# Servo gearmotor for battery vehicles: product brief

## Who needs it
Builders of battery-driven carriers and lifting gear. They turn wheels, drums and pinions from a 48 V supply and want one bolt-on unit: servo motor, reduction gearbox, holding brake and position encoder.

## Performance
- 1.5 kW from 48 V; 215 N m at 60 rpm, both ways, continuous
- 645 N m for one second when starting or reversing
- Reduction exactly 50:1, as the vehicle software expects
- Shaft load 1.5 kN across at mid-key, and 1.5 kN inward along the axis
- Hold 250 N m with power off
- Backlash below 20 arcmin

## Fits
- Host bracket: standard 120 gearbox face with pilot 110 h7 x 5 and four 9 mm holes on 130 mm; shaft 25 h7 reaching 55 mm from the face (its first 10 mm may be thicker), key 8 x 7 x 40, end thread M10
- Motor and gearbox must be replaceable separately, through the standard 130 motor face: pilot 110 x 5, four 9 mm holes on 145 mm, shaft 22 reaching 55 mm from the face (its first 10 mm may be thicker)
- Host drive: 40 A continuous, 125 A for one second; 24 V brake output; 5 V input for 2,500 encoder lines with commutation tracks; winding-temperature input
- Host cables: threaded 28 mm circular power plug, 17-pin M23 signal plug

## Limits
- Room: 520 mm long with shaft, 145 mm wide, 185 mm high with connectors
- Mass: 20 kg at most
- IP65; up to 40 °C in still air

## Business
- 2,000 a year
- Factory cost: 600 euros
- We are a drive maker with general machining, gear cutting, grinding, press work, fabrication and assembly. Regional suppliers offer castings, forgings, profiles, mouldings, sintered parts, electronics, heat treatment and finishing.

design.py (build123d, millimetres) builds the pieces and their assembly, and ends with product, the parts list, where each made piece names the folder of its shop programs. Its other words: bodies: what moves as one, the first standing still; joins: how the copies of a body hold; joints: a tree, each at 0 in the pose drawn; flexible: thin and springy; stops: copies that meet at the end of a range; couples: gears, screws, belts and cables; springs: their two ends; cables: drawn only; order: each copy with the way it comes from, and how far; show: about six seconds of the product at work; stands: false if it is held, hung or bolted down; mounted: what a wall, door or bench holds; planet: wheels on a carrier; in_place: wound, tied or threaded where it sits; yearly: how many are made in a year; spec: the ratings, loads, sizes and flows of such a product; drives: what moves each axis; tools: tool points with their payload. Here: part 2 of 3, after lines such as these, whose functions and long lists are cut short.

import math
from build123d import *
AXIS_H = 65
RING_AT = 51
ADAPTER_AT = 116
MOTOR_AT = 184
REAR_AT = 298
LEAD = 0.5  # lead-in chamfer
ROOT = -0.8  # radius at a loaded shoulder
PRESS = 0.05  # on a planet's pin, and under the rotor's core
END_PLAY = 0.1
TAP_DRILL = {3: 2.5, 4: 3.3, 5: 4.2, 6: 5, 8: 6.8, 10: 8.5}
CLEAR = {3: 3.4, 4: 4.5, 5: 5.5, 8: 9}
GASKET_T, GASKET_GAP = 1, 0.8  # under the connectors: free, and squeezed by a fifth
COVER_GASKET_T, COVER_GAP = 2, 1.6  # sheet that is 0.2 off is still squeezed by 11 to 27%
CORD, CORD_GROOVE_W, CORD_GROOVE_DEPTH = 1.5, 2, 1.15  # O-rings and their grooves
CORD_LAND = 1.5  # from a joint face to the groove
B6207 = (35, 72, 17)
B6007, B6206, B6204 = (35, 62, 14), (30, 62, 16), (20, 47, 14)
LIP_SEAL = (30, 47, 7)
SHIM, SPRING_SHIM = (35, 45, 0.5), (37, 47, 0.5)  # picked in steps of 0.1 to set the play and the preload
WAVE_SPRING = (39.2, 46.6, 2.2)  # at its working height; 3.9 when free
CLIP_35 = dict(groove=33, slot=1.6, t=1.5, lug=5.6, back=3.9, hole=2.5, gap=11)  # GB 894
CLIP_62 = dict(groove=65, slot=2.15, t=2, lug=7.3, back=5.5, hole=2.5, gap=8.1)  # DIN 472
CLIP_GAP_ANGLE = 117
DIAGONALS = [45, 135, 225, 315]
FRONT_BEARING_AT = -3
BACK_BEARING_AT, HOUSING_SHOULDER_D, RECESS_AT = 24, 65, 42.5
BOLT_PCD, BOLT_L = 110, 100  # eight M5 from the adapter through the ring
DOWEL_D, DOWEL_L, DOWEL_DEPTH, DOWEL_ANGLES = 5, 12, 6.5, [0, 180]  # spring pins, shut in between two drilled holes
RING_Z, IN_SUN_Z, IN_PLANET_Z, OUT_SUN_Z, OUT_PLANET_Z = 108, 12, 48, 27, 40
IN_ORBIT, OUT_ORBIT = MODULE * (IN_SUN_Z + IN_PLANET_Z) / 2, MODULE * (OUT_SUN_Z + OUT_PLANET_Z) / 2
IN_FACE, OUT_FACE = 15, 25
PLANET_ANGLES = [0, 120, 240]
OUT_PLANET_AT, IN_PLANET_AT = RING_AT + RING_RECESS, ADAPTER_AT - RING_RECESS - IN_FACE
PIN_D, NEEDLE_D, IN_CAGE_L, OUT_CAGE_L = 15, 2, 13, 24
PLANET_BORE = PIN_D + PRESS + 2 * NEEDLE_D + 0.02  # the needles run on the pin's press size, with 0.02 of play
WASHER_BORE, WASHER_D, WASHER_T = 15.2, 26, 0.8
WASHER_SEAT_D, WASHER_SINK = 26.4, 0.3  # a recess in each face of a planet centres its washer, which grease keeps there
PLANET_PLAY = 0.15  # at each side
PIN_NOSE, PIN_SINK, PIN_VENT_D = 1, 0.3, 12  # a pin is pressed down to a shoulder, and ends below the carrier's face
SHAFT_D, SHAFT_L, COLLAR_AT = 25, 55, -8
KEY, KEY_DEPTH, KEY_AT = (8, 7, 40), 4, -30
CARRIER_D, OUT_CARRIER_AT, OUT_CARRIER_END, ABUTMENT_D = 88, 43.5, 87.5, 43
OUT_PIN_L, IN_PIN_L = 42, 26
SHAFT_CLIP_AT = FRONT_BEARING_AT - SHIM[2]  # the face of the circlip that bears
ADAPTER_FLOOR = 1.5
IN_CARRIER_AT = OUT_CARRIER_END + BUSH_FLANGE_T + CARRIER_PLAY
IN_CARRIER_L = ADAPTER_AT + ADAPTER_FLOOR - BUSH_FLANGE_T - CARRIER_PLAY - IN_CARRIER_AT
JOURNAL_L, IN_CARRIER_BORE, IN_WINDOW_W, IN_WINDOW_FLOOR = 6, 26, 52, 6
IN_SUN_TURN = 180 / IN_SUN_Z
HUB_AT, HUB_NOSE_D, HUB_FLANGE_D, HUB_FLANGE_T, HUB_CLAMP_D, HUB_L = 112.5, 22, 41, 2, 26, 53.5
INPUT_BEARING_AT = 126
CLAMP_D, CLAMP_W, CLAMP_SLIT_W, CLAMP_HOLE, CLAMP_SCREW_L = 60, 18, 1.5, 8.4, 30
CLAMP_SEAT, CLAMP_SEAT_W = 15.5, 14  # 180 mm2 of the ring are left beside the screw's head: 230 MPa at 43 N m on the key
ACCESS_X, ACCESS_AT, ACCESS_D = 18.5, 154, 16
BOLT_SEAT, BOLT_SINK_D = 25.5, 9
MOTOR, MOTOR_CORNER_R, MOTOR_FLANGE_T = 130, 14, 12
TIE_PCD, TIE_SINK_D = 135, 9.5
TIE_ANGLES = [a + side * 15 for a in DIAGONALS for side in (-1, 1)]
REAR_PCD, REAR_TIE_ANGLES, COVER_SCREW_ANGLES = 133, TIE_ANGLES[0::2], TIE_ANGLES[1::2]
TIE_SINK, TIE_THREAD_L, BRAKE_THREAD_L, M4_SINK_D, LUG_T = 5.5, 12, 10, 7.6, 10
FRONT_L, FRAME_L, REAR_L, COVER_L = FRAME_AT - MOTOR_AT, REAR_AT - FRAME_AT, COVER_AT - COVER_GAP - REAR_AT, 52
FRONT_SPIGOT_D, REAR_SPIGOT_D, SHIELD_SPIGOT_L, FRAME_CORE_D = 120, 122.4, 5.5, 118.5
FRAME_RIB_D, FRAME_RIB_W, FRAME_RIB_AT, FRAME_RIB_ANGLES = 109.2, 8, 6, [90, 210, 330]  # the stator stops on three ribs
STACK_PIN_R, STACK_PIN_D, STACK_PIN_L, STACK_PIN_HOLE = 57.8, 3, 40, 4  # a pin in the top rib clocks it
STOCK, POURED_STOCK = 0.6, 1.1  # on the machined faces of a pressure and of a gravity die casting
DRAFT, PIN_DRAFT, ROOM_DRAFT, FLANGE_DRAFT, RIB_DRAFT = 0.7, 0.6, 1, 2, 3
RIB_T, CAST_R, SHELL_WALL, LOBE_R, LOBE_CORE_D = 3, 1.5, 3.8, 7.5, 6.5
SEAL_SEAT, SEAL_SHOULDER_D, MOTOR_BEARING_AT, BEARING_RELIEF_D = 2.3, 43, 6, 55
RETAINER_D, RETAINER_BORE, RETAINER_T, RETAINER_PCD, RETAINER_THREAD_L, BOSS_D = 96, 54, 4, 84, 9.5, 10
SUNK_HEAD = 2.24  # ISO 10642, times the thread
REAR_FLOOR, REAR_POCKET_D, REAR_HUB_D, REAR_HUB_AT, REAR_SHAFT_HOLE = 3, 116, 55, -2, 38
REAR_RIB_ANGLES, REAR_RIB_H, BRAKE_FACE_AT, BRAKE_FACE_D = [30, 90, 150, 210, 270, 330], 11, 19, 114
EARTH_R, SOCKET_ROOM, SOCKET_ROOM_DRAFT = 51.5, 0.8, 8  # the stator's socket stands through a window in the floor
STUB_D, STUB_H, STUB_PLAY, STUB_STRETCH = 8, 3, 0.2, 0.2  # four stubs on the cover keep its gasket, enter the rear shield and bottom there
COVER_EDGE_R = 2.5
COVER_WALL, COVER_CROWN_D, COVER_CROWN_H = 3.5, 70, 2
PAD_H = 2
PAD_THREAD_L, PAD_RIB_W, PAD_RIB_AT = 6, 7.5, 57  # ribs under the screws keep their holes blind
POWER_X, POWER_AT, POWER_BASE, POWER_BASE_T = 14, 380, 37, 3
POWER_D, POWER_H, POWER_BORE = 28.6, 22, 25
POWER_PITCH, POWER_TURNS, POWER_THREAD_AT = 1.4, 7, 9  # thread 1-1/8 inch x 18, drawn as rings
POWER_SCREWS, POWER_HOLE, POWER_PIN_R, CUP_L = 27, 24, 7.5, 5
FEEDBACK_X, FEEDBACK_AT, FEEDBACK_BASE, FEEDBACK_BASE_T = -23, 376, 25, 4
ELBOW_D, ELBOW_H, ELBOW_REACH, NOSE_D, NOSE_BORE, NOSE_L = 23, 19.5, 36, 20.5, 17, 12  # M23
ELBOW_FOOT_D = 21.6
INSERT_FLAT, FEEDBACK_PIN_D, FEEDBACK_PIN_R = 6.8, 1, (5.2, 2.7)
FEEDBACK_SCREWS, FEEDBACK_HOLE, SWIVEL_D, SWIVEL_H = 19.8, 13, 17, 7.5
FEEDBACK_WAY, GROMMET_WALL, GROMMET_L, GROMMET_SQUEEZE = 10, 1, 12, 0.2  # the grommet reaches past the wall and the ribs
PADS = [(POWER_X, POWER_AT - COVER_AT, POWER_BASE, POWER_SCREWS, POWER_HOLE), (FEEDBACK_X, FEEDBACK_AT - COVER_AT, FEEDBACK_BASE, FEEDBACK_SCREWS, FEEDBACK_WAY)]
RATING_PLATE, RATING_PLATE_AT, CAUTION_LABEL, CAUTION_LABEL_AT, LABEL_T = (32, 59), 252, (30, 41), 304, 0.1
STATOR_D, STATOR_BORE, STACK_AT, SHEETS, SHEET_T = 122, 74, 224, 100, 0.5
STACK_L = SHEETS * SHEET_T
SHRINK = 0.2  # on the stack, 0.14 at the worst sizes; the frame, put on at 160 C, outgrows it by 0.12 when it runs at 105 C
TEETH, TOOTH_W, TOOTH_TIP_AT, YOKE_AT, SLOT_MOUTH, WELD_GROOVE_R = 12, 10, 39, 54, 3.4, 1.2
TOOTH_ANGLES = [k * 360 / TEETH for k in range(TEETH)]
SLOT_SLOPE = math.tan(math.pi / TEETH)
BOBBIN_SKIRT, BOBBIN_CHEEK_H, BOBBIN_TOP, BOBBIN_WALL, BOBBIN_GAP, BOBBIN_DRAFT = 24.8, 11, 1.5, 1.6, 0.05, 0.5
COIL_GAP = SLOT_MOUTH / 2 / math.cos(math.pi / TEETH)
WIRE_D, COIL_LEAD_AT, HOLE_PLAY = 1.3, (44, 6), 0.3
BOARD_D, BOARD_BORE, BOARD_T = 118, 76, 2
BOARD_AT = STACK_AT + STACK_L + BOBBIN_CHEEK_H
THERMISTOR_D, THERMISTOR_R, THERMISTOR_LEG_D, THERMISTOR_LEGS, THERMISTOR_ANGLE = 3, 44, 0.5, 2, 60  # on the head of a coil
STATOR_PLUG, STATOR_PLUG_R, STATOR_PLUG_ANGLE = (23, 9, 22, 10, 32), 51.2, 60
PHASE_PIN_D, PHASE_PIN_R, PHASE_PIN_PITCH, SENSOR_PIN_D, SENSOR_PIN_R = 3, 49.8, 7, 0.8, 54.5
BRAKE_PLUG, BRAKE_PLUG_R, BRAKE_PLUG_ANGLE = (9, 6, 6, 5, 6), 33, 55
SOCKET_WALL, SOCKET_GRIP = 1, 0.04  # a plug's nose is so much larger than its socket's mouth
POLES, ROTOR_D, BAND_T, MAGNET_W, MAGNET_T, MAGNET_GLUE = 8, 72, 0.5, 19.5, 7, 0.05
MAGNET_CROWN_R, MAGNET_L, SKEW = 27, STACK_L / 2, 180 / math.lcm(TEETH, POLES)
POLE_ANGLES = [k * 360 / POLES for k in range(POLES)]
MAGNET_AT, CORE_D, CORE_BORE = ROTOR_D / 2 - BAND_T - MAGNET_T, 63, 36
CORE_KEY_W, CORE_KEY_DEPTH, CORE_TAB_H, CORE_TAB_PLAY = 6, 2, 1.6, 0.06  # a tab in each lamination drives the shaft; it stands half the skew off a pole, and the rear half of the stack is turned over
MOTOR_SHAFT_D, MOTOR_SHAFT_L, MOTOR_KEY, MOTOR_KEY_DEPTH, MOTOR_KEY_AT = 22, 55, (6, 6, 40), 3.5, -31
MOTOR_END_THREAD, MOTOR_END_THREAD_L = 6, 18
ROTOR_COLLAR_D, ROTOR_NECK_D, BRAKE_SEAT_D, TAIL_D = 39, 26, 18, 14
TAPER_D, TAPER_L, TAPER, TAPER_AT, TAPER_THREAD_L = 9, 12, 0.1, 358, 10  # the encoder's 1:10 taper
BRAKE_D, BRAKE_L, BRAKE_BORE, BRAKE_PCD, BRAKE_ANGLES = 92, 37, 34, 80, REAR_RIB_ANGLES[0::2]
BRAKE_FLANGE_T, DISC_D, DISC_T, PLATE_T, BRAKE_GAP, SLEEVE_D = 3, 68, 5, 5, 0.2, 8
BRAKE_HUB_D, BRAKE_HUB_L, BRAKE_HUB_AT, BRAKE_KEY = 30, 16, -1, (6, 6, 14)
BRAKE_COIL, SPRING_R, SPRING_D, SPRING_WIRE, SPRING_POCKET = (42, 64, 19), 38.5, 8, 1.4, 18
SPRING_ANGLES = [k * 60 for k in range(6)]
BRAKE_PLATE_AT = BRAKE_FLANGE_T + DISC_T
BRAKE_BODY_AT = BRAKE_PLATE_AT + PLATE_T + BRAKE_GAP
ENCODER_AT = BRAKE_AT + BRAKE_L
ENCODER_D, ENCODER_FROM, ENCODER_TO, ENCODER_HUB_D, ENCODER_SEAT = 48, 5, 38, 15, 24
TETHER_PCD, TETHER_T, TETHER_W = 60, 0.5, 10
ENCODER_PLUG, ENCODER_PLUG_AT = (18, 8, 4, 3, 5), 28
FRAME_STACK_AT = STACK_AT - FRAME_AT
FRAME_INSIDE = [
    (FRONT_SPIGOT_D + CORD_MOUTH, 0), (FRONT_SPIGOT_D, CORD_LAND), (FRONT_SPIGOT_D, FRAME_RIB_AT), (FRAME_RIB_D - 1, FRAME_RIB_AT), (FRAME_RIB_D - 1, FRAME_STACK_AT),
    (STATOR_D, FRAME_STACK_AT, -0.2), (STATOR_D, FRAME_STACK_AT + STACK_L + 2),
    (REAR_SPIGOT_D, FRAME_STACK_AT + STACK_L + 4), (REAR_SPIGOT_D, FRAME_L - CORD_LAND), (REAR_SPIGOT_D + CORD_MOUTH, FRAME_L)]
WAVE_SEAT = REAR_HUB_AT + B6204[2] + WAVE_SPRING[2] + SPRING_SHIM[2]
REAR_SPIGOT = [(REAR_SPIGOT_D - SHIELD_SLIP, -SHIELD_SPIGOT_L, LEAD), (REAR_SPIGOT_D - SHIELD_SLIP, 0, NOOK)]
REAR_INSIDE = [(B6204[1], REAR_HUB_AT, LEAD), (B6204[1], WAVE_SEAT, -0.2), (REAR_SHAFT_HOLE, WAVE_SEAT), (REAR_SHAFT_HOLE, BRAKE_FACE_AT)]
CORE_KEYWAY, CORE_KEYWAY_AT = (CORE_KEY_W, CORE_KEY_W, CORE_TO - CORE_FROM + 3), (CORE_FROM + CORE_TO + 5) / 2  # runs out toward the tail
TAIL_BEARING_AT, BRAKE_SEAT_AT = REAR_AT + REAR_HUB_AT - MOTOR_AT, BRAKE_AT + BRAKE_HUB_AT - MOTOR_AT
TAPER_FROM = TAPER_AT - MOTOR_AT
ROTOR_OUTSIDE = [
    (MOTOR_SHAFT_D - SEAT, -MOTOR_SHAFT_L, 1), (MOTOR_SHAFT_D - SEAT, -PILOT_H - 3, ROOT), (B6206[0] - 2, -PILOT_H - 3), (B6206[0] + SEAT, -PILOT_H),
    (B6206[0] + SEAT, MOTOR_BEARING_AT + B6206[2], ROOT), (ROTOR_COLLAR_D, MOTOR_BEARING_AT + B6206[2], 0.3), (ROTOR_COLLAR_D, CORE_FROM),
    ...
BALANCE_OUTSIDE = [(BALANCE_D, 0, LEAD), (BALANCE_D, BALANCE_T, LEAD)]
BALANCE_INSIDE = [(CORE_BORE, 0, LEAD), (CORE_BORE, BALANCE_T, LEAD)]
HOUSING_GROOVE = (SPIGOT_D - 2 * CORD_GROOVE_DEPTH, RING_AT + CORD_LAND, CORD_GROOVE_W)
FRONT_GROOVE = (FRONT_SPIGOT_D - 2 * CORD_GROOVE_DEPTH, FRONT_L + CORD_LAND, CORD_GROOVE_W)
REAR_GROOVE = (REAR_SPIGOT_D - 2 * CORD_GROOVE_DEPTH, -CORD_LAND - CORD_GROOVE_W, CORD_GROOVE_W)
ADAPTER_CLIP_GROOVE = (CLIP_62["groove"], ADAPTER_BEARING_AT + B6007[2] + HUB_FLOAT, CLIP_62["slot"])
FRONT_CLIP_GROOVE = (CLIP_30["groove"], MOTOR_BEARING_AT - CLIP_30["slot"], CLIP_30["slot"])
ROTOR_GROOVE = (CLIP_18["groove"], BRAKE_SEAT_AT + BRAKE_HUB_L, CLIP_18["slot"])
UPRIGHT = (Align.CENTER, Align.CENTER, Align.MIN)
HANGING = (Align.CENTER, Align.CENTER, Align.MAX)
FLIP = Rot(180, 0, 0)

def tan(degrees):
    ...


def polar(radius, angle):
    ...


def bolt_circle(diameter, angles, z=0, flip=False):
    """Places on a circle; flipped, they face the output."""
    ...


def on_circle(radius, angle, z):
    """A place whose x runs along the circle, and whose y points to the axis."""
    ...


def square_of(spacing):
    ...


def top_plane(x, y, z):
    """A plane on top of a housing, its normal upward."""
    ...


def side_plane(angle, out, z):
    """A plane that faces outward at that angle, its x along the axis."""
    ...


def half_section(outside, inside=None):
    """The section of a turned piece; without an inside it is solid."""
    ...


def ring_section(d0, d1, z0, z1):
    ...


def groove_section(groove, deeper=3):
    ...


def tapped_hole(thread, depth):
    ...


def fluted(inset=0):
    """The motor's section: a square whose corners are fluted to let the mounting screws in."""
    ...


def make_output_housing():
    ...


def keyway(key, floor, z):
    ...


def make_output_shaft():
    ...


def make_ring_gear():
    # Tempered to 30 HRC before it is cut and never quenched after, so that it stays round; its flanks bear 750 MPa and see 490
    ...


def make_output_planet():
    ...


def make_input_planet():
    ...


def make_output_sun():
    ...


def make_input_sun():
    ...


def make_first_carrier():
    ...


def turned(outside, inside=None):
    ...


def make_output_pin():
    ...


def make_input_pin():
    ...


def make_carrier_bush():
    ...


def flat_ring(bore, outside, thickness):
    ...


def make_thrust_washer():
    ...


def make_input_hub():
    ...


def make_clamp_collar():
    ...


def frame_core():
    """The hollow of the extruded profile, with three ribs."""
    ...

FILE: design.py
def make_frame():
    with BuildPart() as frame:
        with BuildSketch():
            add(fluted())
            add(frame_core(), mode=Mode.SUBTRACT)
        extrude(amount=FRAME_L)
        revolve(half_section([(2 * MOTOR, 0), (2 * MOTOR, FRAME_L)], FRAME_INSIDE), Axis.Z, mode=Mode.INTERSECT)
        with Locations(*bolt_circle(TIE_PCD, TIE_ANGLES, flip=True), *bolt_circle(REAR_PCD, REAR_TIE_ANGLES, FRAME_L)):
            add(tapped_hole(5, TIE_THREAD_L), mode=Mode.SUBTRACT)
        with Locations((0, STACK_PIN_R, FRAME_STACK_AT)):
            Hole(STACK_PIN_D / 2, FRAME_STACK_AT - FRAME_RIB_AT)
    return frame.part


def chamber():
    """The room in rear shield and cover: an even wall, and a boss in each of the eight lobes."""
    with BuildSketch() as room:
        add(fluted(SHELL_WALL))
        with Locations(*bolt_circle(REAR_PCD, TIE_ANGLES)):
            Circle(LOBE_R, mode=Mode.SUBTRACT)
        fillet(room.vertices(), 2 * CAST_R)
    return room.sketch


def chamber_core(depth):
    with BuildPart() as core:
        extrude(chamber(), depth, taper=ROOM_DRAFT)
        fillet(core.faces().sort_by(Axis.Z)[-1].edges(), CAST_R)
    return core.part


def core_pin(d, length, tip_d=0, lug=LUG_T + STOCK):
    """A tapered pin of the die, down from z = 0; its tip goes on through a lug."""
    taper = 2 * tan(PIN_DRAFT)
    tip = [(tip_d, -length - lug), (tip_d + taper * lug, -length)] if tip_d else []
    return turned(tip + [(d, -length), (d + taper * length, 0)])


REAR_BOSSES = [polar(BRAKE_PCD / 2, a) for a in BRAKE_ANGLES] + [(0, EARTH_R)]


def socket_window():
    """Widest toward the stator, from where the socket comes."""
    length, width = (size + 2 * SOCKET_ROOM for size in STATOR_PLUG[:2])
    flare = (REAR_FLOOR + STOCK) * tan(SOCKET_ROOM_DRAFT)
    with BuildPart() as opening:
        with BuildSketch(Plane(on_circle(STATOR_PLUG_R, STATOR_PLUG_ANGLE, -STOCK))):
            RectangleRounded(length + 2 * flare, width + 2 * flare, width / 3 + flare)
        extrude(amount=REAR_FLOOR + STOCK, taper=SOCKET_ROOM_DRAFT)
    return opening.part


def rear_shield_casting():
    """As it leaves the die, which parts on the face toward the frame."""
    low, top, seat, hub_low = -SHIELD_SPIGOT_L - STOCK, REAR_L + STOCK, BRAKE_FACE_AT + STOCK, REAR_HUB_AT - STOCK
    with BuildPart() as casting:
        extrude(Pos(0, 0, -STOCK) * fluted(), top + STOCK, taper=DRAFT)
        add(Pos(0, 0, top) * FLIP * chamber_core(top - REAR_FLOOR), mode=Mode.SUBTRACT)
        revolve(half_section([(REAR_SPIGOT_D + 2 * STOCK, low), (REAR_SPIGOT_D + 3 * STOCK, -STOCK)], [(REAR_POCKET_D + STOCK, low), (REAR_POCKET_D, -STOCK)]), Axis.Z)
        revolve(half_section([(REAR_HUB_D - 0.4, hub_low), (REAR_HUB_D, -STOCK), (REAR_HUB_D - 1.5, seat)]), Axis.Z)
        add(socket_window(), mode=Mode.SUBTRACT)
        for angle in REAR_RIB_ANGLES[:3]:
            with BuildSketch(Plane.XY.offset(REAR_FLOOR)):
                Rectangle(MOTOR - SHELL_WALL, RIB_T + 0.5, rotation=angle)
            extrude(amount=REAR_RIB_H, taper=RIB_DRAFT)
        with Locations(*[(x, y, REAR_FLOOR) for x, y in REAR_BOSSES]):
            Cone(BOSS_D / 2 + 0.6, BOSS_D / 2, seat - REAR_FLOOR, align=UPRIGHT)
        with Locations(*[(x, y, seat) for x, y in REAR_BOSSES]):
            add(core_pin(TAP_DRILL[5] - 1, seat + STOCK), mode=Mode.SUBTRACT)
        with Locations(*bolt_circle(REAR_PCD, REAR_TIE_ANGLES, top)):
            add(core_pin(BOLT_SINK_D, top - LUG_T, CLEAR[5] - 1), mode=Mode.SUBTRACT)
        with Locations(*bolt_circle(REAR_PCD, COVER_SCREW_ANGLES, -STOCK, flip=True)):
            add(core_pin(LOBE_CORE_D, top - LUG_T, TAP_DRILL[4] - 0.6), mode=Mode.SUBTRACT)
        cored = [(B6204[1] - 1.5 * STOCK, hub_low), (B6204[1] - 3.5 * STOCK, WAVE_SEAT - STOCK, ROOT), (REAR_SHAFT_HOLE - 2 * STOCK, WAVE_SEAT - STOCK), (REAR_SHAFT_HOLE - 3 * STOCK, seat)]
        revolve(half_section(cored), Axis.Z, mode=Mode.SUBTRACT)
    return casting.part


def make_rear_shield():
    with BuildPart() as shield:
        add(rear_shield_casting())
        finished = [(REAR_HUB_D + 4, REAR_HUB_AT), (REAR_HUB_D + 4, -SHIELD_SPIGOT_L)] + REAR_SPIGOT + [(2 * MOTOR, 0), (2 * MOTOR, REAR_L)]
        revolve(half_section(finished, REAR_INSIDE + [(BRAKE_FACE_D, BRAKE_FACE_AT), (BRAKE_FACE_D, REAR_L)]), Axis.Z, mode=Mode.INTERSECT)
        revolve(groove_section(REAR_GROOVE), Axis.Z, mode=Mode.SUBTRACT)
        with Locations(*bolt_circle(REAR_PCD, REAR_TIE_ANGLES, LUG_T)):
            Hole(CLEAR[5] / 2, LUG_T)
        with Locations(*bolt_circle(REAR_PCD, COVER_SCREW_ANGLES, REAR_L)):
            CounterBoreHole(4 / 2, (STUB_D + STUB_PLAY) / 2, STUB_H - COVER_GAP, LUG_T)  # M4
            CounterSinkHole(4 / 2, (STUB_D + STUB_PLAY) / 2 + 0.3, LUG_T, 90)
        with Locations(*[(x, y, BRAKE_FACE_AT) for x, y in REAR_BOSSES]):
            add(tapped_hole(5, BRAKE_THREAD_L), mode=Mode.SUBTRACT)
    return shield.part


def cover_casting():
    """As it leaves the die, which parts on the rim."""
    deep = COVER_L - COVER_WALL
    with BuildPart() as casting:
        extrude(Pos(0, 0, -STOCK) * fluted(), COVER_L + STOCK, taper=DRAFT)
        fillet(casting.faces().sort_by(Axis.Z)[-1].edges(), COVER_EDGE_R)
        with Locations((0, 0, COVER_L)):
            Cone(COVER_CROWN_D / 2 + 2 * COVER_CROWN_H, COVER_CROWN_D / 2, COVER_CROWN_H, align=UPRIGHT)
        for x, z, base, *_ in PADS:
            with BuildSketch(Plane.XY.offset(-STOCK)):
                with Locations((x, MOTOR / 2 + PAD_H + 1.5 * STOCK)):
                    Rectangle(base + 2, PAD_H + SHELL_WALL, align=(Align.CENTER, Align.MAX))
            extrude(amount=z + base / 2 + 1 + STOCK, taper=DRAFT)
        add(Pos(0, 0, -STOCK) * chamber_core(deep + STOCK), mode=Mode.SUBTRACT)
        with BuildSketch(Plane.XY.offset(deep)):
            with Locations(*[(x + side * screws / 2, PAD_RIB_AT) for x, _, _, screws, _ in PADS for side in (-1, 1)]):
                RectangleRounded(PAD_RIB_W, MOTOR / 2 - 1 - PAD_RIB_AT, CAST_R, align=(Align.CENTER, Align.MIN))
        extrude(amount=-deep - STOCK, taper=ROOM_DRAFT)
        with Locations((0, 0, deep)):
            Cone(COVER_CROWN_D / 2 + COVER_CROWN_H, COVER_CROWN_D / 2 - COVER_CROWN_H, COVER_CROWN_H, align=UPRIGHT, mode=Mode.SUBTRACT)
        with Locations(*bolt_circle(REAR_PCD, COVER_SCREW_ANGLES, -STOCK, flip=True)):
            Cone(STUB_D / 2 + STOCK, STUB_D / 2 + STOCK / 2, STUB_H, align=UPRIGHT)
        with Locations(*bolt_circle(REAR_PCD, COVER_SCREW_ANGLES, COVER_L)):
            add(core_pin(M4_SINK_D, COVER_L - LUG_T, CLEAR[4] - 0.8, LUG_T + STUB_H + STOCK), mode=Mode.SUBTRACT)
        with Locations(*bolt_circle(REAR_PCD, REAR_TIE_ANGLES, -STOCK, flip=True)):
            add(core_pin(LOBE_CORE_D + 0.5, deep), mode=Mode.SUBTRACT)
    return casting.part


def make_rear_cover():
    with BuildPart() as cover:
        add(cover_casting())
        split(bisect_by=Plane.XY)
        with Locations(*bolt_circle(REAR_PCD, COVER_SCREW_ANGLES)):
            Cylinder(STUB_D / 2, STUB_H, align=HANGING)
        for x, z, base, screws, hole in PADS:
            with Locations(top_plane(x, MOTOR / 2 + PAD_H, z)):
                Box(base + 4, 2 * base, PAD_H, align=UPRIGHT, mode=Mode.SUBTRACT)
                Hole(hole / 2, MOTOR / 6)
                with Locations(*square_of(screws)):
                    add(tapped_hole(3, PAD_THREAD_L), mode=Mode.SUBTRACT)
        with Locations(*bolt_circle(REAR_PCD, COVER_SCREW_ANGLES, LUG_T)):
            Hole(CLEAR[4] / 2, LUG_T + STUB_H)
    return cover.part


def make_cover_gasket():
    with BuildPart() as gasket:
        with BuildSketch():
            add(fluted(REAR_L * tan(DRAFT)))
            add(chamber(), mode=Mode.SUBTRACT)
            with Locations(*bolt_circle(REAR_PCD, COVER_SCREW_ANGLES)):
                Circle((STUB_D - STUB_STRETCH) / 2, mode=Mode.SUBTRACT)
        extrude(amount=COVER_GASKET_T)
    return gasket.part


def base_outline(base, screws, hole):
    with BuildSketch() as outline:
        RectangleRounded(base, base, (base - screws) / 2)
        Circle(hole / 2, mode=Mode.SUBTRACT)
        with Locations(*square_of(screws)):
            Circle(3.2 / 2, mode=Mode.SUBTRACT)
    return outline.sketch


def socket_gasket(base, screws, hole):
    with BuildPart() as gasket:
        extrude(base_outline(base, screws, hole), GASKET_T)
    return gasket.part


def make_power_gasket():
    return socket_gasket(POWER_BASE, POWER_SCREWS, POWER_HOLE)


def make_feedback_gasket():
    return socket_gasket(FEEDBACK_BASE, FEEDBACK_SCREWS, FEEDBACK_HOLE)


def make_bearing_retainer():
    with BuildPart() as retainer:
        add(flat_ring(RETAINER_BORE, RETAINER_D, RETAINER_T))
        with Locations(*bolt_circle(RETAINER_PCD, DIAGONALS, RETAINER_T)):
            CounterSinkHole(CLEAR[4] / 2, SUNK_HEAD * 4 / 2, counter_sink_angle=90)
    return retainer.part


# ---------------------------------------------------------------- stator and rotor

def slot_corners():
    """One slot, about +x, from inside the bore round to inside the bore."""
    half = math.pi / TEETH
    beside_tooth = [(TOOTH_TIP_AT, TOOTH_TIP_AT * SLOT_SLOPE - SLOT_MOUTH / 2 / math.cos(half)), (TOOTH_TIP_AT, TOOTH_W / 2), (YOKE_AT, TOOTH_W / 2)]
    side = [(STATOR_BORE / 2 - 1, -SLOT_MOUTH / 2)] + [(u * math.cos(half) + v * math.sin(half), v * math.cos(half) - u * math.sin(half)) for u, v in beside_tooth]
    return side + [(YOKE_AT / math.cos(half), 0)] + [(x, -y) for x, y in side[::-1]]


def make_stator_lamination():
    with BuildPart() as lamination:
        with BuildSketch():
            Circle((STATOR_D + SHRINK) / 2)
            Circle(STATOR_BORE / 2, mode=Mode.SUBTRACT)
            with PolarLocations(0, TEETH, 180 / TEETH):
                Polygon(*slot_corners(), align=None, mode=Mode.SUBTRACT)
            with PolarLocations(STATOR_D / 2, TEETH // 2):
                Circle(WELD_GROOVE_R, mode=Mode.SUBTRACT)
            with Locations((0, STACK_PIN_R)):
                Circle(STACK_PIN_HOLE / 2, mode=Mode.SUBTRACT)
        extrude(amount=SHEET_T)
    return lamination.part


def wedge(inner, outer, gap):
    """A tooth's share of the ring, seen along the axis."""
    return [(inner, gap - inner * SLOT_SLOPE), (outer, gap - outer * SLOT_SLOPE), (outer, outer * SLOT_SLOPE - gap), (inner, inner * SLOT_SLOPE - gap)]


def bobbin_blank():
    with BuildPart() as blank:
        with BuildSketch(Plane.XY.offset(-BOBBIN_SKIRT)):
            Polygon(*wedge(TOOTH_TIP_AT + BOBBIN_GAP, YOKE_AT - BOBBIN_GAP, COIL_GAP), align=None)
        extrude(amount=BOBBIN_SKIRT + BOBBIN_CHEEK_H, taper=BOBBIN_DRAFT)
    return blank.part


def tooth_room():
    with BuildPart() as room:
        with BuildSketch():
            with Locations(((TOOTH_TIP_AT + YOKE_AT) / 2, 0)):
                Rectangle(YOKE_AT - TOOTH_TIP_AT + 4, TOOTH_W + 2 * BOBBIN_GAP)
        extrude(amount=-BOBBIN_SKIRT, taper=-BOBBIN_DRAFT)
    return room.part


COIL_FROM, COIL_TO = TOOTH_TIP_AT + BOBBIN_GAP + BOBBIN_WALL, YOKE_AT - BOBBIN_GAP - BOBBIN_WALL
COIL_INSIDE = TOOTH_W / 2 + 1.2


def make_tooth_insulator():
    """Half a bobbin: it slides over one end of a tooth, which lies along x below z = 0."""
    lean = tan(BOBBIN_DRAFT)
    with BuildPart() as bobbin:
        add(bobbin_blank())
        with BuildSketch(Plane.XY.offset(-BOBBIN_SKIRT)):
            with Locations(*[((COIL_FROM + COIL_TO) / 2, side * (COIL_INSIDE + TOOTH_W / 2)) for side in (-1, 1)]):
                Rectangle(COIL_TO - COIL_FROM, TOOTH_W)
        extrude(amount=BOBBIN_SKIRT + BOBBIN_CHEEK_H, taper=-BOBBIN_DRAFT, mode=Mode.SUBTRACT)  # room for the coil's sides
        with BuildSketch(Plane.XY.offset(BOBBIN_TOP)):
            with Locations(((COIL_FROM + COIL_TO) / 2, 0)):
                Rectangle(COIL_TO - COIL_FROM + 2 * lean * (BOBBIN_SKIRT + BOBBIN_TOP), 2 * TOOTH_W)
        extrude(amount=BOBBIN_CHEEK_H, taper=-BOBBIN_DRAFT, mode=Mode.SUBTRACT)  # room for its head
        add(tooth_room(), mode=Mode.SUBTRACT)
    return bobbin.part


def coil_build(x):
    """How thick the winding lies, so far out along the tooth."""
    return x * SLOT_SLOPE - COIL_GAP - COIL_INSIDE


def make_coil():
    """About the middle of a tooth along x; both ends rise through the connection board."""
    inside_l = STACK_L + 2 * BOBBIN_TOP
    with BuildPart() as coil:
        for x in (COIL_FROM, COIL_TO):
            build = coil_build(x)
            with BuildSketch(Plane.YZ.offset(x)):
                RectangleRounded(2 * (COIL_INSIDE + build), inside_l + 2 * build + 2, build + 1)
        loft(ruled=True)
        Box(2 * YOKE_AT, 2 * COIL_INSIDE, inside_l, mode=Mode.SUBTRACT)
        with Locations(*[(COIL_LEAD_AT[0], side * COIL_LEAD_AT[1], inside_l / 2 + 1) for side in (-1, 1)]):
            Cylinder(WIRE_D / 2, BOBBIN_CHEEK_H - BOBBIN_TOP + BOARD_T, align=UPRIGHT)
    return coil.part

def by_tooth(angle, out, across):
    return polar(math.hypot(out, across), angle + math.degrees(math.atan2(across, out)))


def coil_end(tooth_angle, side):
    return by_tooth(tooth_angle, COIL_LEAD_AT[0], side * COIL_LEAD_AT[1])


PHASE_PINS = [by_tooth(STATOR_PLUG_ANGLE, PHASE_PIN_R, k * PHASE_PIN_PITCH) for k in (-1, 0, 1)]
SENSOR_PINS = [by_tooth(STATOR_PLUG_ANGLE, SENSOR_PIN_R, side * PHASE_PIN_PITCH / 2) for side in (-1, 1)]
THERMISTOR_PINS = [by_tooth(THERMISTOR_ANGLE, THERMISTOR_R, side * THERMISTOR_LEGS / 2) for side in (-1, 1)]


def make_connection_board():
    coil_ends = [coil_end(a, side) for a in TOOTH_ANGLES for side in (-1, 1)]
    with BuildPart() as board:
        add(flat_ring(BOARD_BORE, BOARD_D, BOARD_T))
        for places, lead in ((coil_ends, WIRE_D), (PHASE_PINS, PHASE_PIN_D), (SENSOR_PINS, SENSOR_PIN_D), (THERMISTOR_PINS, THERMISTOR_LEG_D)):
            with Locations(*places):
                Hole((lead + HOLE_PLAY) / 2)
    return board.part


def make_thermistor():
    """Its bead lies on the coil's head, and its legs rise through the board, whose underside is z = 0."""
    bead = BOBBIN_TOP + 1 + coil_build(THERMISTOR_R) + THERMISTOR_D / 2 * math.hypot(1, SLOT_SLOPE) - BOBBIN_CHEEK_H
    with BuildPart() as thermistor:
        with Locations((0, 0, bead)):
            Sphere(THERMISTOR_D / 2)
            with GridLocations(THERMISTOR_LEGS, 0, 2, 1):
                Cylinder(THERMISTOR_LEG_D / 2, BOARD_T + 1 - bead, align=UPRIGHT)
    return thermistor.part


def make_rotor_shaft():
    """Its end is the standard one of a 130 motor, 22 h6 x 55; the key is left out under the clamp."""
    with BuildPart() as shaft:
        revolve(half_section(ROTOR_OUTSIDE), Axis.Z)
        for groove in (FRONT_CLIP_GROOVE, ROTOR_GROOVE):
            revolve(groove_section(groove), Axis.Z, mode=Mode.SUBTRACT)
        extrude(keyway(CORE_KEYWAY, CORE_BORE / 2 - CORE_KEY_DEPTH, CORE_KEYWAY_AT), CORE_KEYWAY[1], mode=Mode.SUBTRACT)
        extrude(keyway(MOTOR_KEY, MOTOR_SHAFT_D / 2 - MOTOR_KEY_DEPTH, MOTOR_KEY_AT), MOTOR_KEY[1], mode=Mode.SUBTRACT)
        extrude(keyway(BRAKE_KEY, BRAKE_SEAT_D / 2 - MOTOR_KEY_DEPTH, BRAKE_SEAT_AT + BRAKE_HUB_L / 2), BRAKE_KEY[1], mode=Mode.SUBTRACT)
        with Locations(Location((0, 0, -MOTOR_SHAFT_L), (180, 0, 0))):
            add(tapped_hole(MOTOR_END_THREAD, MOTOR_END_THREAD_L), mode=Mode.SUBTRACT)
        with Locations((0, 0, TAPER_FROM + TAPER_L)):
            add(tapped_hole(4, TAPER_THREAD_L), mode=Mode.SUBTRACT)
    return shaft.part


MAGNET_SEAT_W = MAGNET_W + 2 * MAGNET_GLUE


def make_rotor_lamination():
    with BuildPart() as lamination:
        with BuildSketch():
            Circle(CORE_D / 2)
            Circle(CORE_BORE / 2, mode=Mode.SUBTRACT)
            with Locations((CORE_BORE / 2, 0)):
                Rectangle(2 * CORE_TAB_H, CORE_KEY_W - CORE_TAB_PLAY)
            with PolarLocations(MAGNET_AT, POLES, SKEW / 2):
                Rectangle(MAGNET_T, MAGNET_SEAT_W, align=(Align.MIN, Align.CENTER), mode=Mode.SUBTRACT)
        extrude(amount=SHEET_T)
    return lamination.part


def make_balance_ring():
    return turned(BALANCE_OUTSIDE, BALANCE_INSIDE)


def make_magnet():
    with BuildPart() as magnet:
        with BuildSketch():
            with Locations((MAGNET_AT + MAGNET_T - MAGNET_CROWN_R, 0)):
                Circle(MAGNET_CROWN_R)
            with Locations((MAGNET_AT, 0)):
                Rectangle(2 * MAGNET_T, MAGNET_W, align=(Align.MIN, Align.CENTER), mode=Mode.INTERSECT)
        extrude(amount=MAGNET_L)
    return magnet.part


def make_magnet_band():
    return flat_ring(ROTOR_D - 2 * BAND_T, ROTOR_D, STACK_L)


# ---------------------------------------------------------------- plugs under the cover, bought; their contacts and latches are left undrawn

def plug_nose(length, width):
    """A cut corner keys it."""
    with BuildSketch() as nose:
        Rectangle(length - 2 * SOCKET_WALL, width - 2 * SOCKET_WALL)
        keyed, *others = nose.vertices().sort_by_distance((length, width, 0))
        fillet(others, width / 3 - SOCKET_WALL)
        chamfer(nose.vertices().sort_by_distance(keyed)[0], width / 3)
    return nose.sketch


def make_socket(length, width, height, depth, grip):
    with BuildPart() as socket:
        with BuildSketch():
            RectangleRounded(length, width, width / 3)
        extrude(amount=height)
        chamfer(socket.faces().sort_by(Axis.Z)[-1].edges(), 0.3)
        extrude(Pos(0, 0, height) * plug_nose(length, width), depth, dir=(0, 0, -1), mode=Mode.SUBTRACT)
    return socket.part


def make_plug(length, width, height, depth, grip):
    """As it sits in a socket that stands on z = 0."""
    with BuildPart() as plug:
        extrude(Pos(0, 0, height) * plug_nose(length + SOCKET_GRIP, width + SOCKET_GRIP), depth, dir=(0, 0, -1))
        chamfer(plug.faces().sort_by(Axis.Z)[0].edges(), 0.3)
        with BuildSketch(Plane.XY.offset(height)):
            RectangleRounded(length, width, width / 3)
        extrude(amount=grip)
    return plug.part


def make_stator_socket():
    with BuildPart() as socket:
        add(make_socket(*STATOR_PLUG))
        for d, radius, count in ((PHASE_PIN_D, PHASE_PIN_R, 3), (SENSOR_PIN_D, SENSOR_PIN_R, 2)):
            with Locations((0, STATOR_PLUG_R - radius)):
                with GridLocations(PHASE_PIN_PITCH, 0, count, 1):
                    Cylinder(d / 2, BOARD_T + 1, align=HANGING)
    return socket.part


# ---------------------------------------------------------------- brake and encoder, bought

def make_brake_body():
    """The magnet body with its three spacer sleeves."""
    with BuildPart() as body:
        revolve(half_section([(BRAKE_D, BRAKE_BODY_AT), (BRAKE_D, BRAKE_L, LEAD)], [(BRAKE_BORE, BRAKE_BODY_AT), (BRAKE_BORE, BRAKE_L, LEAD)]), Axis.Z)
        revolve(ring_section(*BRAKE_COIL[:2], BRAKE_BODY_AT, BRAKE_BODY_AT + BRAKE_COIL[2]), Axis.Z, mode=Mode.SUBTRACT)
        with Locations(*bolt_circle(2 * SPRING_R, SPRING_ANGLES, BRAKE_BODY_AT)):
            Cylinder(SPRING_D / 2 + 0.2, SPRING_POCKET, align=UPRIGHT, mode=Mode.SUBTRACT)
        with Locations(*bolt_circle(BRAKE_PCD, BRAKE_ANGLES, BRAKE_FLANGE_T)):
            Cylinder(SLEEVE_D / 2, BRAKE_BODY_AT - BRAKE_FLANGE_T, align=UPRIGHT)
            Hole(CLEAR[5] / 2)
        with Locations(*bolt_circle(TETHER_PCD, [0, 180], BRAKE_L)):
            Hole(3 / 2, BRAKE_L - BRAKE_BODY_AT - BRAKE_COIL[2])  # M3
    return body.part


def make_brake_coil():
    return flat_ring(BRAKE_COIL[0], BRAKE_COIL[1], BRAKE_COIL[2] - 1)


def brake_ring(thickness, hole):
    with BuildPart() as ring:
        add(flat_ring(BRAKE_BORE, BRAKE_D, thickness))
        with Locations(*bolt_circle(BRAKE_PCD, BRAKE_ANGLES)):
            Hole(hole / 2)
    return ring.part


def make_brake_flange():
    return brake_ring(BRAKE_FLANGE_T, CLEAR[5])


def make_brake_plate():
    return brake_ring(PLATE_T, SLEEVE_D + 0.1)


def make_brake_disc():
    """The lined disc and the keyed hub that it slides on, as one."""
    hub_end = BRAKE_HUB_AT + BRAKE_HUB_L
    outside = [(BRAKE_HUB_D, BRAKE_HUB_AT), (BRAKE_HUB_D, BRAKE_FLANGE_T), (DISC_D, BRAKE_FLANGE_T), (DISC_D, BRAKE_PLATE_AT), (BRAKE_HUB_D, BRAKE_PLATE_AT), (BRAKE_HUB_D, hub_end)]
    with BuildPart() as disc:
        revolve(half_section(outside, [(BRAKE_SEAT_D, BRAKE_HUB_AT, LEAD), (BRAKE_SEAT_D, hub_end, 0.2)]), Axis.Z)
        Box(BRAKE_SEAT_D / 2 + 2.8, BRAKE_KEY[0], 4 * BRAKE_HUB_L, align=(Align.MIN, Align.CENTER, Align.CENTER), mode=Mode.SUBTRACT)
    return disc.part


def make_brake_spring():
    return flat_ring(SPRING_D - 2 * SPRING_WIRE, SPRING_D, SPRING_POCKET + BRAKE_GAP)


ENCODER_SOCKET = top_plane(0, ENCODER_D / 2, ENCODER_PLUG_AT).location


def make_encoder_case():
    """The case, with the sprung tether that keeps it from turning."""
    outside = [(ENCODER_D, ENCODER_FROM, LEAD), (ENCODER_D, ENCODER_TO, -2)]
    inside = [(ENCODER_HUB_D + 0.06, ENCODER_FROM), (ENCODER_HUB_D + 0.06, ENCODER_FROM + 12), (ENCODER_D - 3, ENCODER_FROM + 12), (ENCODER_D - 3, ENCODER_TO - 1.5), (10, ENCODER_TO - 1.5), (10, ENCODER_TO)]
    with BuildPart() as case:
        revolve(half_section(outside, inside), Axis.Z)
        with Locations(*[Rot(0, 0, a) * Pos(ENCODER_D / 2 - 3, 0, 0) for a in (0, 180)]):
            Box(TETHER_T, TETHER_W, ENCODER_FROM, align=(Align.MIN, Align.CENTER, Align.MIN))
            Box((TETHER_PCD - ENCODER_D) / 2 + 7, TETHER_W, TETHER_T, align=(Align.MIN, Align.CENTER, Align.MIN))
        with Locations(*bolt_circle(TETHER_PCD, [0, 180])):
            Hole(CLEAR[3] / 2, 1)
        with Locations(ENCODER_SOCKET):
            Box(*ENCODER_PLUG[:2], 2, align=HANGING)
            add(make_socket(*ENCODER_PLUG))
    return case.part


def make_encoder_disc():
    """The hollow shaft with its glass disc."""
    start, disc_at = ENCODER_FROM, ENCODER_FROM + 14
    taper_end = TAPER_AT + TAPER_L - ENCODER_AT + 1
    bore_at = lambda z: TAPER_D - TAPER * (z + ENCODER_AT - TAPER_AT)
    outside = [(ENCODER_HUB_D, start), (ENCODER_HUB_D, disc_at), (ENCODER_D - 8, disc_at), (ENCODER_D - 8, disc_at + 1), (ENCODER_HUB_D, disc_at + 1), (ENCODER_HUB_D, ENCODER_SEAT)]
    return turned(outside, [(bore_at(start), start), (bore_at(taper_end), taper_end), (CLEAR[4], taper_end), (CLEAR[4], ENCODER_SEAT)])


def make_encoder_board():
    with BuildPart() as board:
        add(flat_ring(ENCODER_HUB_D + 2, ENCODER_D - 3, 1.6))
        with Locations(*bolt_circle(30, [30, 150, 270], 1.6)):
            Box(6, 6, 1.5, align=UPRIGHT)  # detector and line drivers
    return board.part


# ---------------------------------------------------------------- connectors, bought

POWER_PINS = [polar(POWER_PIN_R, a) for a in (18, 90, 162, 234, 306)] + [(0, 0)]  # U, V, W, earth, brake +, brake -
POWER_FLOOR = 8


def make_power_socket():
    with BuildPart() as socket:
        extrude(base_outline(POWER_BASE, POWER_SCREWS, 1), POWER_BASE_T)
        thread = [(POWER_D - k % 2 * POWER_PITCH, POWER_THREAD_AT + k * POWER_PITCH / 2) for k in range(2 * POWER_TURNS + 1)]
        shell = [(POWER_HOLE - 2, -GASKET_T - 1), (POWER_HOLE - 2, 0), (POWER_D, 0), *thread, (POWER_D - 1, POWER_H - 2.5), (POWER_D - 1, POWER_H, 0.3)]
        revolve(half_section(shell, [(0, -GASKET_T - 1), (0, POWER_FLOOR), (POWER_BORE, POWER_FLOOR), (POWER_BORE, POWER_H)]), Axis.Z)
        with Locations((0, -POWER_BORE / 2, POWER_FLOOR)):
            Box(2, 3, POWER_H - POWER_FLOOR - 1, align=UPRIGHT)  # keys the plug
        with Locations(*POWER_PINS[:4]):
            Hole(4 / 2)
        with Locations(*POWER_PINS[4:]):
            Hole(2 / 2)
    return socket.part


def contact(d, start, end):
    return turned([(d, start), (d, end, -0.4 * d)])


FEEDBACK_PINS = [polar(FEEDBACK_PIN_R[0], 90 + k * 360 / 11) for k in range(11)] + [polar(FEEDBACK_PIN_R[1], 270 + k * 72) for k in range(5)] + [(0, 0)]
ELBOW_MOUTH = Plane((0, ELBOW_REACH, ELBOW_H), x_dir=(1, 0, 0), z_dir=(0, 1, 0))  # its normal points to the output


def make_feedback_flange():
    with BuildPart() as flange:
        extrude(base_outline(FEEDBACK_BASE, FEEDBACK_SCREWS, SWIVEL_D), FEEDBACK_BASE_T)
        add(flat_ring(SWIVEL_D, ELBOW_FOOT_D, SWIVEL_H))
    return flange.part


def make_feedback_elbow():
    with BuildPart() as elbow:
        revolve(half_section([(SWIVEL_D, 0, 0.3), (SWIVEL_D, SWIVEL_H), (ELBOW_FOOT_D, SWIVEL_H), (ELBOW_FOOT_D, ELBOW_H)]), Axis.Z)
        with Locations(Plane((0, -ELBOW_D / 2, ELBOW_H), x_dir=(1, 0, 0), z_dir=(0, 1, 0))):
            length = ELBOW_D / 2 + ELBOW_REACH - NOSE_L
            add(turned([(ELBOW_D, 0, -8), (ELBOW_D, length - 2), (NOSE_D, length - 2), (NOSE_D, length)]))
        Cylinder(FEEDBACK_HOLE / 2, ELBOW_H, align=UPRIGHT, mode=Mode.SUBTRACT)
    return elbow.part


def make_feedback_nose():
    return turned([(ELBOW_D - 0.4, -NOSE_L), (ELBOW_D - 0.4, -5), (NOSE_D, -4), (NOSE_D, 0, 0.4)], [(NOSE_BORE, -NOSE_L), (NOSE_BORE, 0, 0.4)])


def make_feedback_ring():
    return turned([(ELBOW_D + 0.6, -NOSE_L - 2, -0.7), (ELBOW_D + 0.6, -NOSE_L, -0.7)], [(NOSE_D, -NOSE_L - 2), (NOSE_D, -NOSE_L)])


def make_feedback_insert():
    with BuildPart() as insert:
        revolve(half_section([(NOSE_BORE, -NOSE_L), (NOSE_BORE, -1.5)]), Axis.Z)
        with BuildSketch(Plane.XY.offset(-9)):
            Circle(NOSE_BORE / 2 - 0.8)
            with Locations((0, INSERT_FLAT)):
                Rectangle(NOSE_BORE, NOSE_BORE, align=(Align.CENTER, Align.MIN), mode=Mode.SUBTRACT)  # keys the plug
        extrude(amount=NOSE_L, mode=Mode.SUBTRACT)
        with Locations(*FEEDBACK_PINS):
            Hole(FEEDBACK_PIN_D / 2)
    return insert.part


def make_earth_lug():
    with BuildPart() as lug:
        with BuildSketch():
            Circle(5)
            Rectangle(8, 5, align=(Align.MIN, Align.CENTER))
            Circle(5.3 / 2, mode=Mode.SUBTRACT)
        extrude(amount=1)
        with Locations((8, 0)):
            Cylinder(2.8, 10, align=UPRIGHT)
    return lug.part


def make_grommet(hole):
    """Its flange lies on z = 0."""
    shank, bore, flange_t = hole + GROMMET_SQUEEZE, hole - 2 * GROMMET_WALL, GASKET_GAP - END_PLAY
    return turned([(shank, -GROMMET_L, LEAD), (shank, 0), (hole + 2.5, 0), (hole + 2.5, flange_t)], [(bore, -GROMMET_L), (bore, flange_t, -0.5)])


def make_label(size):
    with BuildPart() as label:
        with BuildSketch():
            RectangleRounded(*size, 1.5)
        extrude(amount=LABEL_T)
    return label.part


# ---------------------------------------------------------------- standard parts

def races(size):
    """Diameters of the inner ring's shoulder, the ball circle and the outer ring's shoulder, and of a ball."""
    bore, outside, _ = size
    room = outside - bore
    return bore + 0.27 * room, bore + room / 2, outside - 0.27 * room, 0.29 * room


def make_inner_ring(size):
    """With its balls."""
    bore, _, width = size
    shoulder, circle, _, ball = races(size)
    with BuildPart() as ring:
        revolve(half_section([(shoulder, 0), (shoulder, width)], [(bore, 0, -1), (bore, width, -1)]), Axis.Z)
        with Locations((0, 0, width / 2)):
            with PolarLocations(circle / 2, 9):
                Sphere(ball / 2, rotation=(0, 90, 0))
    return ring.part


def make_outer_ring(size):
    _, outside, width = size
    _, circle, shoulder, ball = races(size)
    with BuildPart() as ring:
        revolve(half_section([(outside, 0, -1), (outside, width, -1)], [(shoulder, 0), (shoulder, width)]), Axis.Z)
        with Locations((0, 0, width / 2)):
            Torus(circle / 2, ball / 2 + 0.02, mode=Mode.SUBTRACT)
    return ring.part


def make_bearing_seal(size):
    inner, _, outer, _ = races(size)
    return flat_ring(inner + 0.04, outer, 1.2)


def make_needle_cage(length):
    middle = (PIN_D + PRESS + PLANET_BORE) / 4
    with BuildPart() as cage:
        add(flat_ring(2 * middle - 1, 2 * middle + 1, length))
        with Locations((0, 0, 1)):
            with PolarLocations(middle, 18):
                Cylinder(NEEDLE_D / 2, length - 2, align=UPRIGHT)
    return cage.part


def make_lip_seal():
    """Its air side lies on z = 0."""
    d, outside, w = LIP_SEAL
    return turned([(outside, 0, 0.6), (outside, w, 0.6)], [(d + 3, 0), (d + 3, 2), (d, 5), (d + 3, w - 0.4), (d + 5, w - 0.4), (d + 5, 2), (outside - 4, 2), (outside - 4, w)])


def make_o_ring(bore, cord):
    with BuildPart() as ring:
        Torus((bore + cord) / 2, cord / 2)
    return ring.part


def make_wave_spring():
    bore, outside, high = WAVE_SPRING
    sheet = 0.6
    wave = (high - sheet) / 2
    rims = [Edge.make_spline([(*polar(d / 2, a), wave + wave * math.cos(math.radians(3 * a))) for a in range(0, 360, 10)], periodic=True) for d in (bore, outside)]
    with BuildPart() as spring:
        extrude(Face.make_surface_from_curves(*rims), sheet, dir=(0, 0, 1))
    return spring.part


def make_shaft_circlip(groove, slot, t, lug, back, hole, gap):
    """Its gap is on +x."""
    inner = groove / 2
    eye = inner + lug - hole * 0.75
    turn = math.degrees(math.asin((gap / 2 + hole) / eye))
    with BuildPart() as clip:
        with BuildSketch():
            with Locations((-0.2 * back, 0)):
                Circle(inner + 0.8 * back)
            Polygon((0, 0), polar(2 * groove, -turn), polar(2 * groove, turn), align=None, mode=Mode.SUBTRACT)
            for side in (-1, 1):
                with Locations(Rot(0, 0, side * turn) * Pos(inner + lug / 2 - 0.5, 0)):
                    RectangleRounded(lug + 1, 2 * hole + 1, hole / 2)
                with Locations(polar(eye - 0.4, side * turn)):
                    Circle(hole / 2, mode=Mode.SUBTRACT)
            Circle(inner, mode=Mode.SUBTRACT)
        extrude(amount=t)
    return clip.part


def make_din_circlip(groove, slot, t, lug, back, hole, gap):
    """DIN 471; its gap is on -y."""
    inner, across = groove / 2, gap / 2 + hole
    with BuildPart() as clip:
        with BuildSketch() as flat:
            with Locations((0, 0.2 * back)):
                Circle(inner + 0.8 * back)
            with Locations((-across, -0.6 * inner), (across, -0.6 * inner)):
                Rectangle(2 * hole, inner + lug, align=(Align.CENTER, Align.MAX))
            Circle(inner + lug, mode=Mode.INTERSECT)
            Circle(inner, mode=Mode.SUBTRACT)
            Rectangle(gap, inner + 2 * lug, align=(Align.CENTER, Align.MAX), mode=Mode.SUBTRACT)
            fillet(flat.vertices(), 0.15 * back)
            down = math.sqrt((inner + lug - hole) ** 2 - across ** 2)
            with Locations((-across, -down), (across, -down)):
                Circle(hole / 2, mode=Mode.SUBTRACT)
        extrude(amount=t)
    return clip.part


def make_bore_circlip(groove, slot, t, lug, back, hole, gap):
    outer = groove / 2
    eye = outer - lug + hole
    turn = math.degrees(math.asin((gap / 2 + hole) / eye))
    with BuildPart() as clip:
        with BuildSketch():
            Circle(outer)
            with Locations((0.2 * back, 0)):
                Circle(outer - 0.8 * back, mode=Mode.SUBTRACT)
            Polygon((0, 0), polar(groove, -turn), polar(groove, turn), align=None, mode=Mode.SUBTRACT)
            for side in (-1, 1):
                with Locations(Rot(0, 0, side * turn) * Pos(outer - lug / 2 - 0.5, 0)):
                    RectangleRounded(lug - 1, 2 * hole, hole / 2)
                with Locations(polar(eye, side * turn)):
                    Circle(hole / 2, mode=Mode.SUBTRACT)
        extrude(amount=t)
    return clip.part


def make_key(width, height, length):
    with BuildPart() as key:
        with BuildSketch():
            SlotOverall(length, width)
        extrude(amount=height)
        chamfer(key.faces().sort_by(Axis.Z)[0].edges() + key.faces().sort_by(Axis.Z)[-1].edges(), 0.3)
    return key.part


def make_spring_pin(d, length):
    """ISO 8752, as it sits in its hole, down from z = 0; the slot faces -y."""
    wall = 0.2 * d
    with BuildPart() as pin:
        with Locations((0, 0, -length / 2)):
            Cylinder(d / 2, length)
            chamfer(pin.edges().filter_by(GeomType.CIRCLE), wall, wall / 2)
            Cylinder(d / 2 - wall, length, mode=Mode.SUBTRACT)
        with Locations((0, -d / 2, -length / 2)):
            Box(0.12 * d, d, length, mode=Mode.SUBTRACT)
    return pin.part


CAP_HEAD = {3: (5.5, 2.5), 4: (7, 3), 5: (8.5, 4), 8: (13, 6)}  # ISO 4762: head, key


def make_cap_screw(d, length):
    head, key = CAP_HEAD[d]
    with BuildPart() as screw:
        revolve(half_section([(d, -length, min(0.12 * d, 0.6)), (d, 0), (head, 0), (head, d, 0.1 * d)]), Axis.Z)
        with BuildSketch(Plane.XY.offset(d)):
            RegularPolygon(key / 2, 6, major_radius=False)
        extrude(amount=-0.55 * d, mode=Mode.SUBTRACT)
    return screw.part


def make_sunk_screw(d, length, key):
    head = SUNK_HEAD * d
    with BuildPart() as screw:
        revolve(half_section([(d, -length, 0.1 * d), (d, (d - head) / 2), (head, 0)]), Axis.Z)
        with BuildSketch():
            RegularPolygon(key / 2, 6, major_radius=False)
        extrude(amount=-0.44 * d, mode=Mode.SUBTRACT)
    return screw.part


# ---------------------------------------------------------------- places

AXIS = Plane((0, 0, AXIS_H), x_dir=(-1, 0, 0), z_dir=(0, 1, 0)).location


def at(station, angle=0):
    return AXIS * Pos(0, 0, station) * Rot(0, 0, angle)


def round_axis(diameter, angles, station, flip=False):
    return [AXIS * place for place in bolt_circle(diameter, angles, station, flip)]


def planet_places(orbit, station):
    return [at(station, a) * Pos(orbit, 0, 0) for a in PLANET_ANGLES]


def seal_places(station, size):
    return [at(station + 0.4), at(station + size[2] - 1.6)]


def on_top(x, height, station):
    return AXIS * top_plane(x, MOTOR / 2 + height, station).location


def point(x, y, station):
    """A point about the axis, in the product's frame."""
    return [round(-x, 3), round(station, 3), round(AXIS_H + y, 3)]


POWER_PLACE = on_top(POWER_X, PAD_H + GASKET_GAP, POWER_AT)
FEEDBACK_PLACE = on_top(FEEDBACK_X, PAD_H + GASKET_GAP, FEEDBACK_AT)
MOUTH_PLACE = FEEDBACK_PLACE * ELBOW_MOUTH.location
MOTOR_BEARING = MOTOR_AT + MOTOR_BEARING_AT
TAIL_BEARING = REAR_AT + REAR_HUB_AT
# Rings on spigots: bore as bought, and the groove's root that stretches it by 2 to 3%, as it is drawn
O_RINGS = {"Gearbox O-ring": (96, HOUSING_GROOVE[0]), "Front O-ring": (115, FRONT_GROOVE[0]), "Rear O-ring": (117, REAR_GROOVE[0])}
GASKET_SINK = (GASKET_T - GASKET_GAP) / 2  # a gasket is drawn free, so far into each face
STATOR_PLUG_PLACE = AXIS * on_circle(STATOR_PLUG_R, STATOR_PLUG_ANGLE, BOARD_AT + BOARD_T)
BRAKE_PLUG_PLACE = AXIS * on_circle(BRAKE_PLUG_R, BRAKE_PLUG_ANGLE, ENCODER_AT)
MAGNET_PLACES = [(z, a + turn) for z, turn in ((STACK_AT, SKEW / 2), (STACK_AT + MAGNET_L, -SKEW / 2)) for a in POLE_ANGLES]

if __name__ == "__main__":
    out_planet, in_planet, out_pin, in_pin, washer = make_output_planet(), make_input_planet(), make_output_pin(), make_input_pin(), make_thrust_washer()
    out_cage, in_cage, bush, dowel = make_needle_cage(OUT_CAGE_L), make_needle_cage(IN_CAGE_L), make_carrier_bush(), make_spring_pin(DOWEL_D, DOWEL_L)
    stator_sheet, rotor_sheet, bobbin, coil = make_stator_lamination(), make_rotor_lamination(), make_tooth_insulator(), make_coil()
    magnet, balance, spring, clip = make_magnet(), make_balance_ring(), make_brake_spring(), make_shaft_circlip(**CLIP_35)
    output_inner, output_outer, gearbox_ring = make_inner_ring(B6207), make_outer_ring(B6207), make_o_ring(O_RINGS["Gearbox O-ring"][1], CORD)
    seals = {size: make_bearing_seal(size) for size in (B6207, B6007, B6206, B6204)}
    screw = {size: make_cap_screw(*size) for size in [(3, 4), (3, 8), (3, 10), (4, 16), (4, 20), (5, 10), (5, 20), (5, 45), (5, BOLT_L), (8, 25), (8, CLAMP_SCREW_L)]}
    sunk_screw = make_sunk_screw(4, 12, 2.5)
    heavy_pin, light_pin, fine_pin = contact(4, -CUP_L, POWER_H - 4), contact(2, -CUP_L, POWER_H - 4), contact(FEEDBACK_PIN_D, -NOSE_L, -3.5)
    washer_places = [p for orbit, z, face in ((OUT_ORBIT, OUT_PLANET_AT, OUT_FACE), (IN_ORBIT, IN_PLANET_AT, IN_FACE)) for p in planet_places(orbit, z + WASHER_SINK - WASHER_T - PLANET_PLAY / 2) + planet_places(orbit, z + face - WASHER_SINK + PLANET_PLAY / 2)]
    rotor_sheet_places = [at(STACK_AT + k * SHEET_T) if k < SHEETS // 2 else at(STACK_AT + (k + 1) * SHEET_T) * FLIP for k in range(SHEETS)]
    assembly = Compound(children=[
        at(0) * make_output_housing(),  # Output housing-1
        at(0) * make_output_shaft(),  # Output shaft-1
        AXIS * side_plane(0, SHAFT_D / 2 - KEY_DEPTH, KEY_AT).location * make_key(*KEY),  # Output key-1
        at(SHAFT_CLIP_AT - CLIP_35["t"], CLIP_GAP_ANGLE) * clip,  # Circlip-1
        at(SHAFT_CLIP_AT) * flat_ring(SHIM[0] + 0.1, *SHIM[1:]),  # Shim-1
        *[at(z) * output_inner for z in (FRONT_BEARING_AT, BACK_BEARING_AT)],  # Output bearing inner
        *[at(z) * output_outer for z in (FRONT_BEARING_AT, BACK_BEARING_AT)],  # Output bearing outer
        *[p * seals[B6207] for z in (FRONT_BEARING_AT, BACK_BEARING_AT) for p in seal_places(z, B6207)],  # Output bearing seal
        at(RING_AT) * make_ring_gear(),  # Ring gear-1
        *[at(z) * gearbox_ring for z in (RING_AT + CORD_LAND + CORD_GROOVE_W / 2, ADAPTER_AT - CORD_LAND - CORD_GROOVE_W / 2)],  # Gearbox O-ring
        *[p * dowel for z in (RING_AT, ADAPTER_AT) for p in round_axis(BOLT_PCD, DOWEL_ANGLES, z + DOWEL_L / 2)],  # Dowel
        *[p * out_planet for p in planet_places(OUT_ORBIT, OUT_PLANET_AT)],  # Output planet
        *[p * out_cage for p in planet_places(OUT_ORBIT, OUT_PLANET_AT + (OUT_FACE - OUT_CAGE_L) / 2)],  # Output needle cage
        *[p * out_pin for p in planet_places(OUT_ORBIT, OUT_CARRIER_END - PIN_SINK - OUT_PIN_L)],  # Output pin
        *[p * in_planet for p in planet_places(IN_ORBIT, IN_PLANET_AT)],  # Input planet
        *[p * in_cage for p in planet_places(IN_ORBIT, IN_PLANET_AT + (IN_FACE - IN_CAGE_L) / 2)],  # Input needle cage
        *[p * in_pin for p in planet_places(IN_ORBIT, IN_CARRIER_AT + IN_CARRIER_L - PIN_SINK - IN_PIN_L)],  # Input pin
        *[p * washer for p in washer_places],  # Thrust washer
        at(IN_CARRIER_AT) * make_first_carrier(),  # First carrier-1
        at(IN_CARRIER_AT - JOURNAL_L, 180 / OUT_SUN_Z) * make_output_sun(),  # Output sun-1
        at(OUT_CARRIER_END) * FLIP * bush,  # Carrier bush-1
        at(ADAPTER_AT + ADAPTER_FLOOR) * bush,  # Carrier bush-2
        at(HUB_AT, IN_SUN_TURN) * make_input_sun(),  # Input sun-1
        at(HUB_AT) * make_input_hub(),  # Input hub-1
        at(INPUT_BEARING_AT) * make_inner_ring(B6007),  # Input bearing inner-1
        at(INPUT_BEARING_AT) * make_outer_ring(B6007),  # Input bearing outer-1
        *[p * seals[B6007] for p in seal_places(INPUT_BEARING_AT, B6007)],  # Input bearing seal
        at(INPUT_BEARING_AT + B6007[2], 90) * clip,  # Circlip-2
        at(ADAPTER_AT + ADAPTER_CLIP_GROOVE[1]) * make_bore_circlip(**CLIP_62),  # Bore circlip-1
        at(ACCESS_AT) * make_clamp_collar(),  # Clamp collar-1
        AXIS * top_plane(ACCESS_X, CLAMP_SEAT, ACCESS_AT).location * screw[8, CLAMP_SCREW_L],  # Clamp screw-1
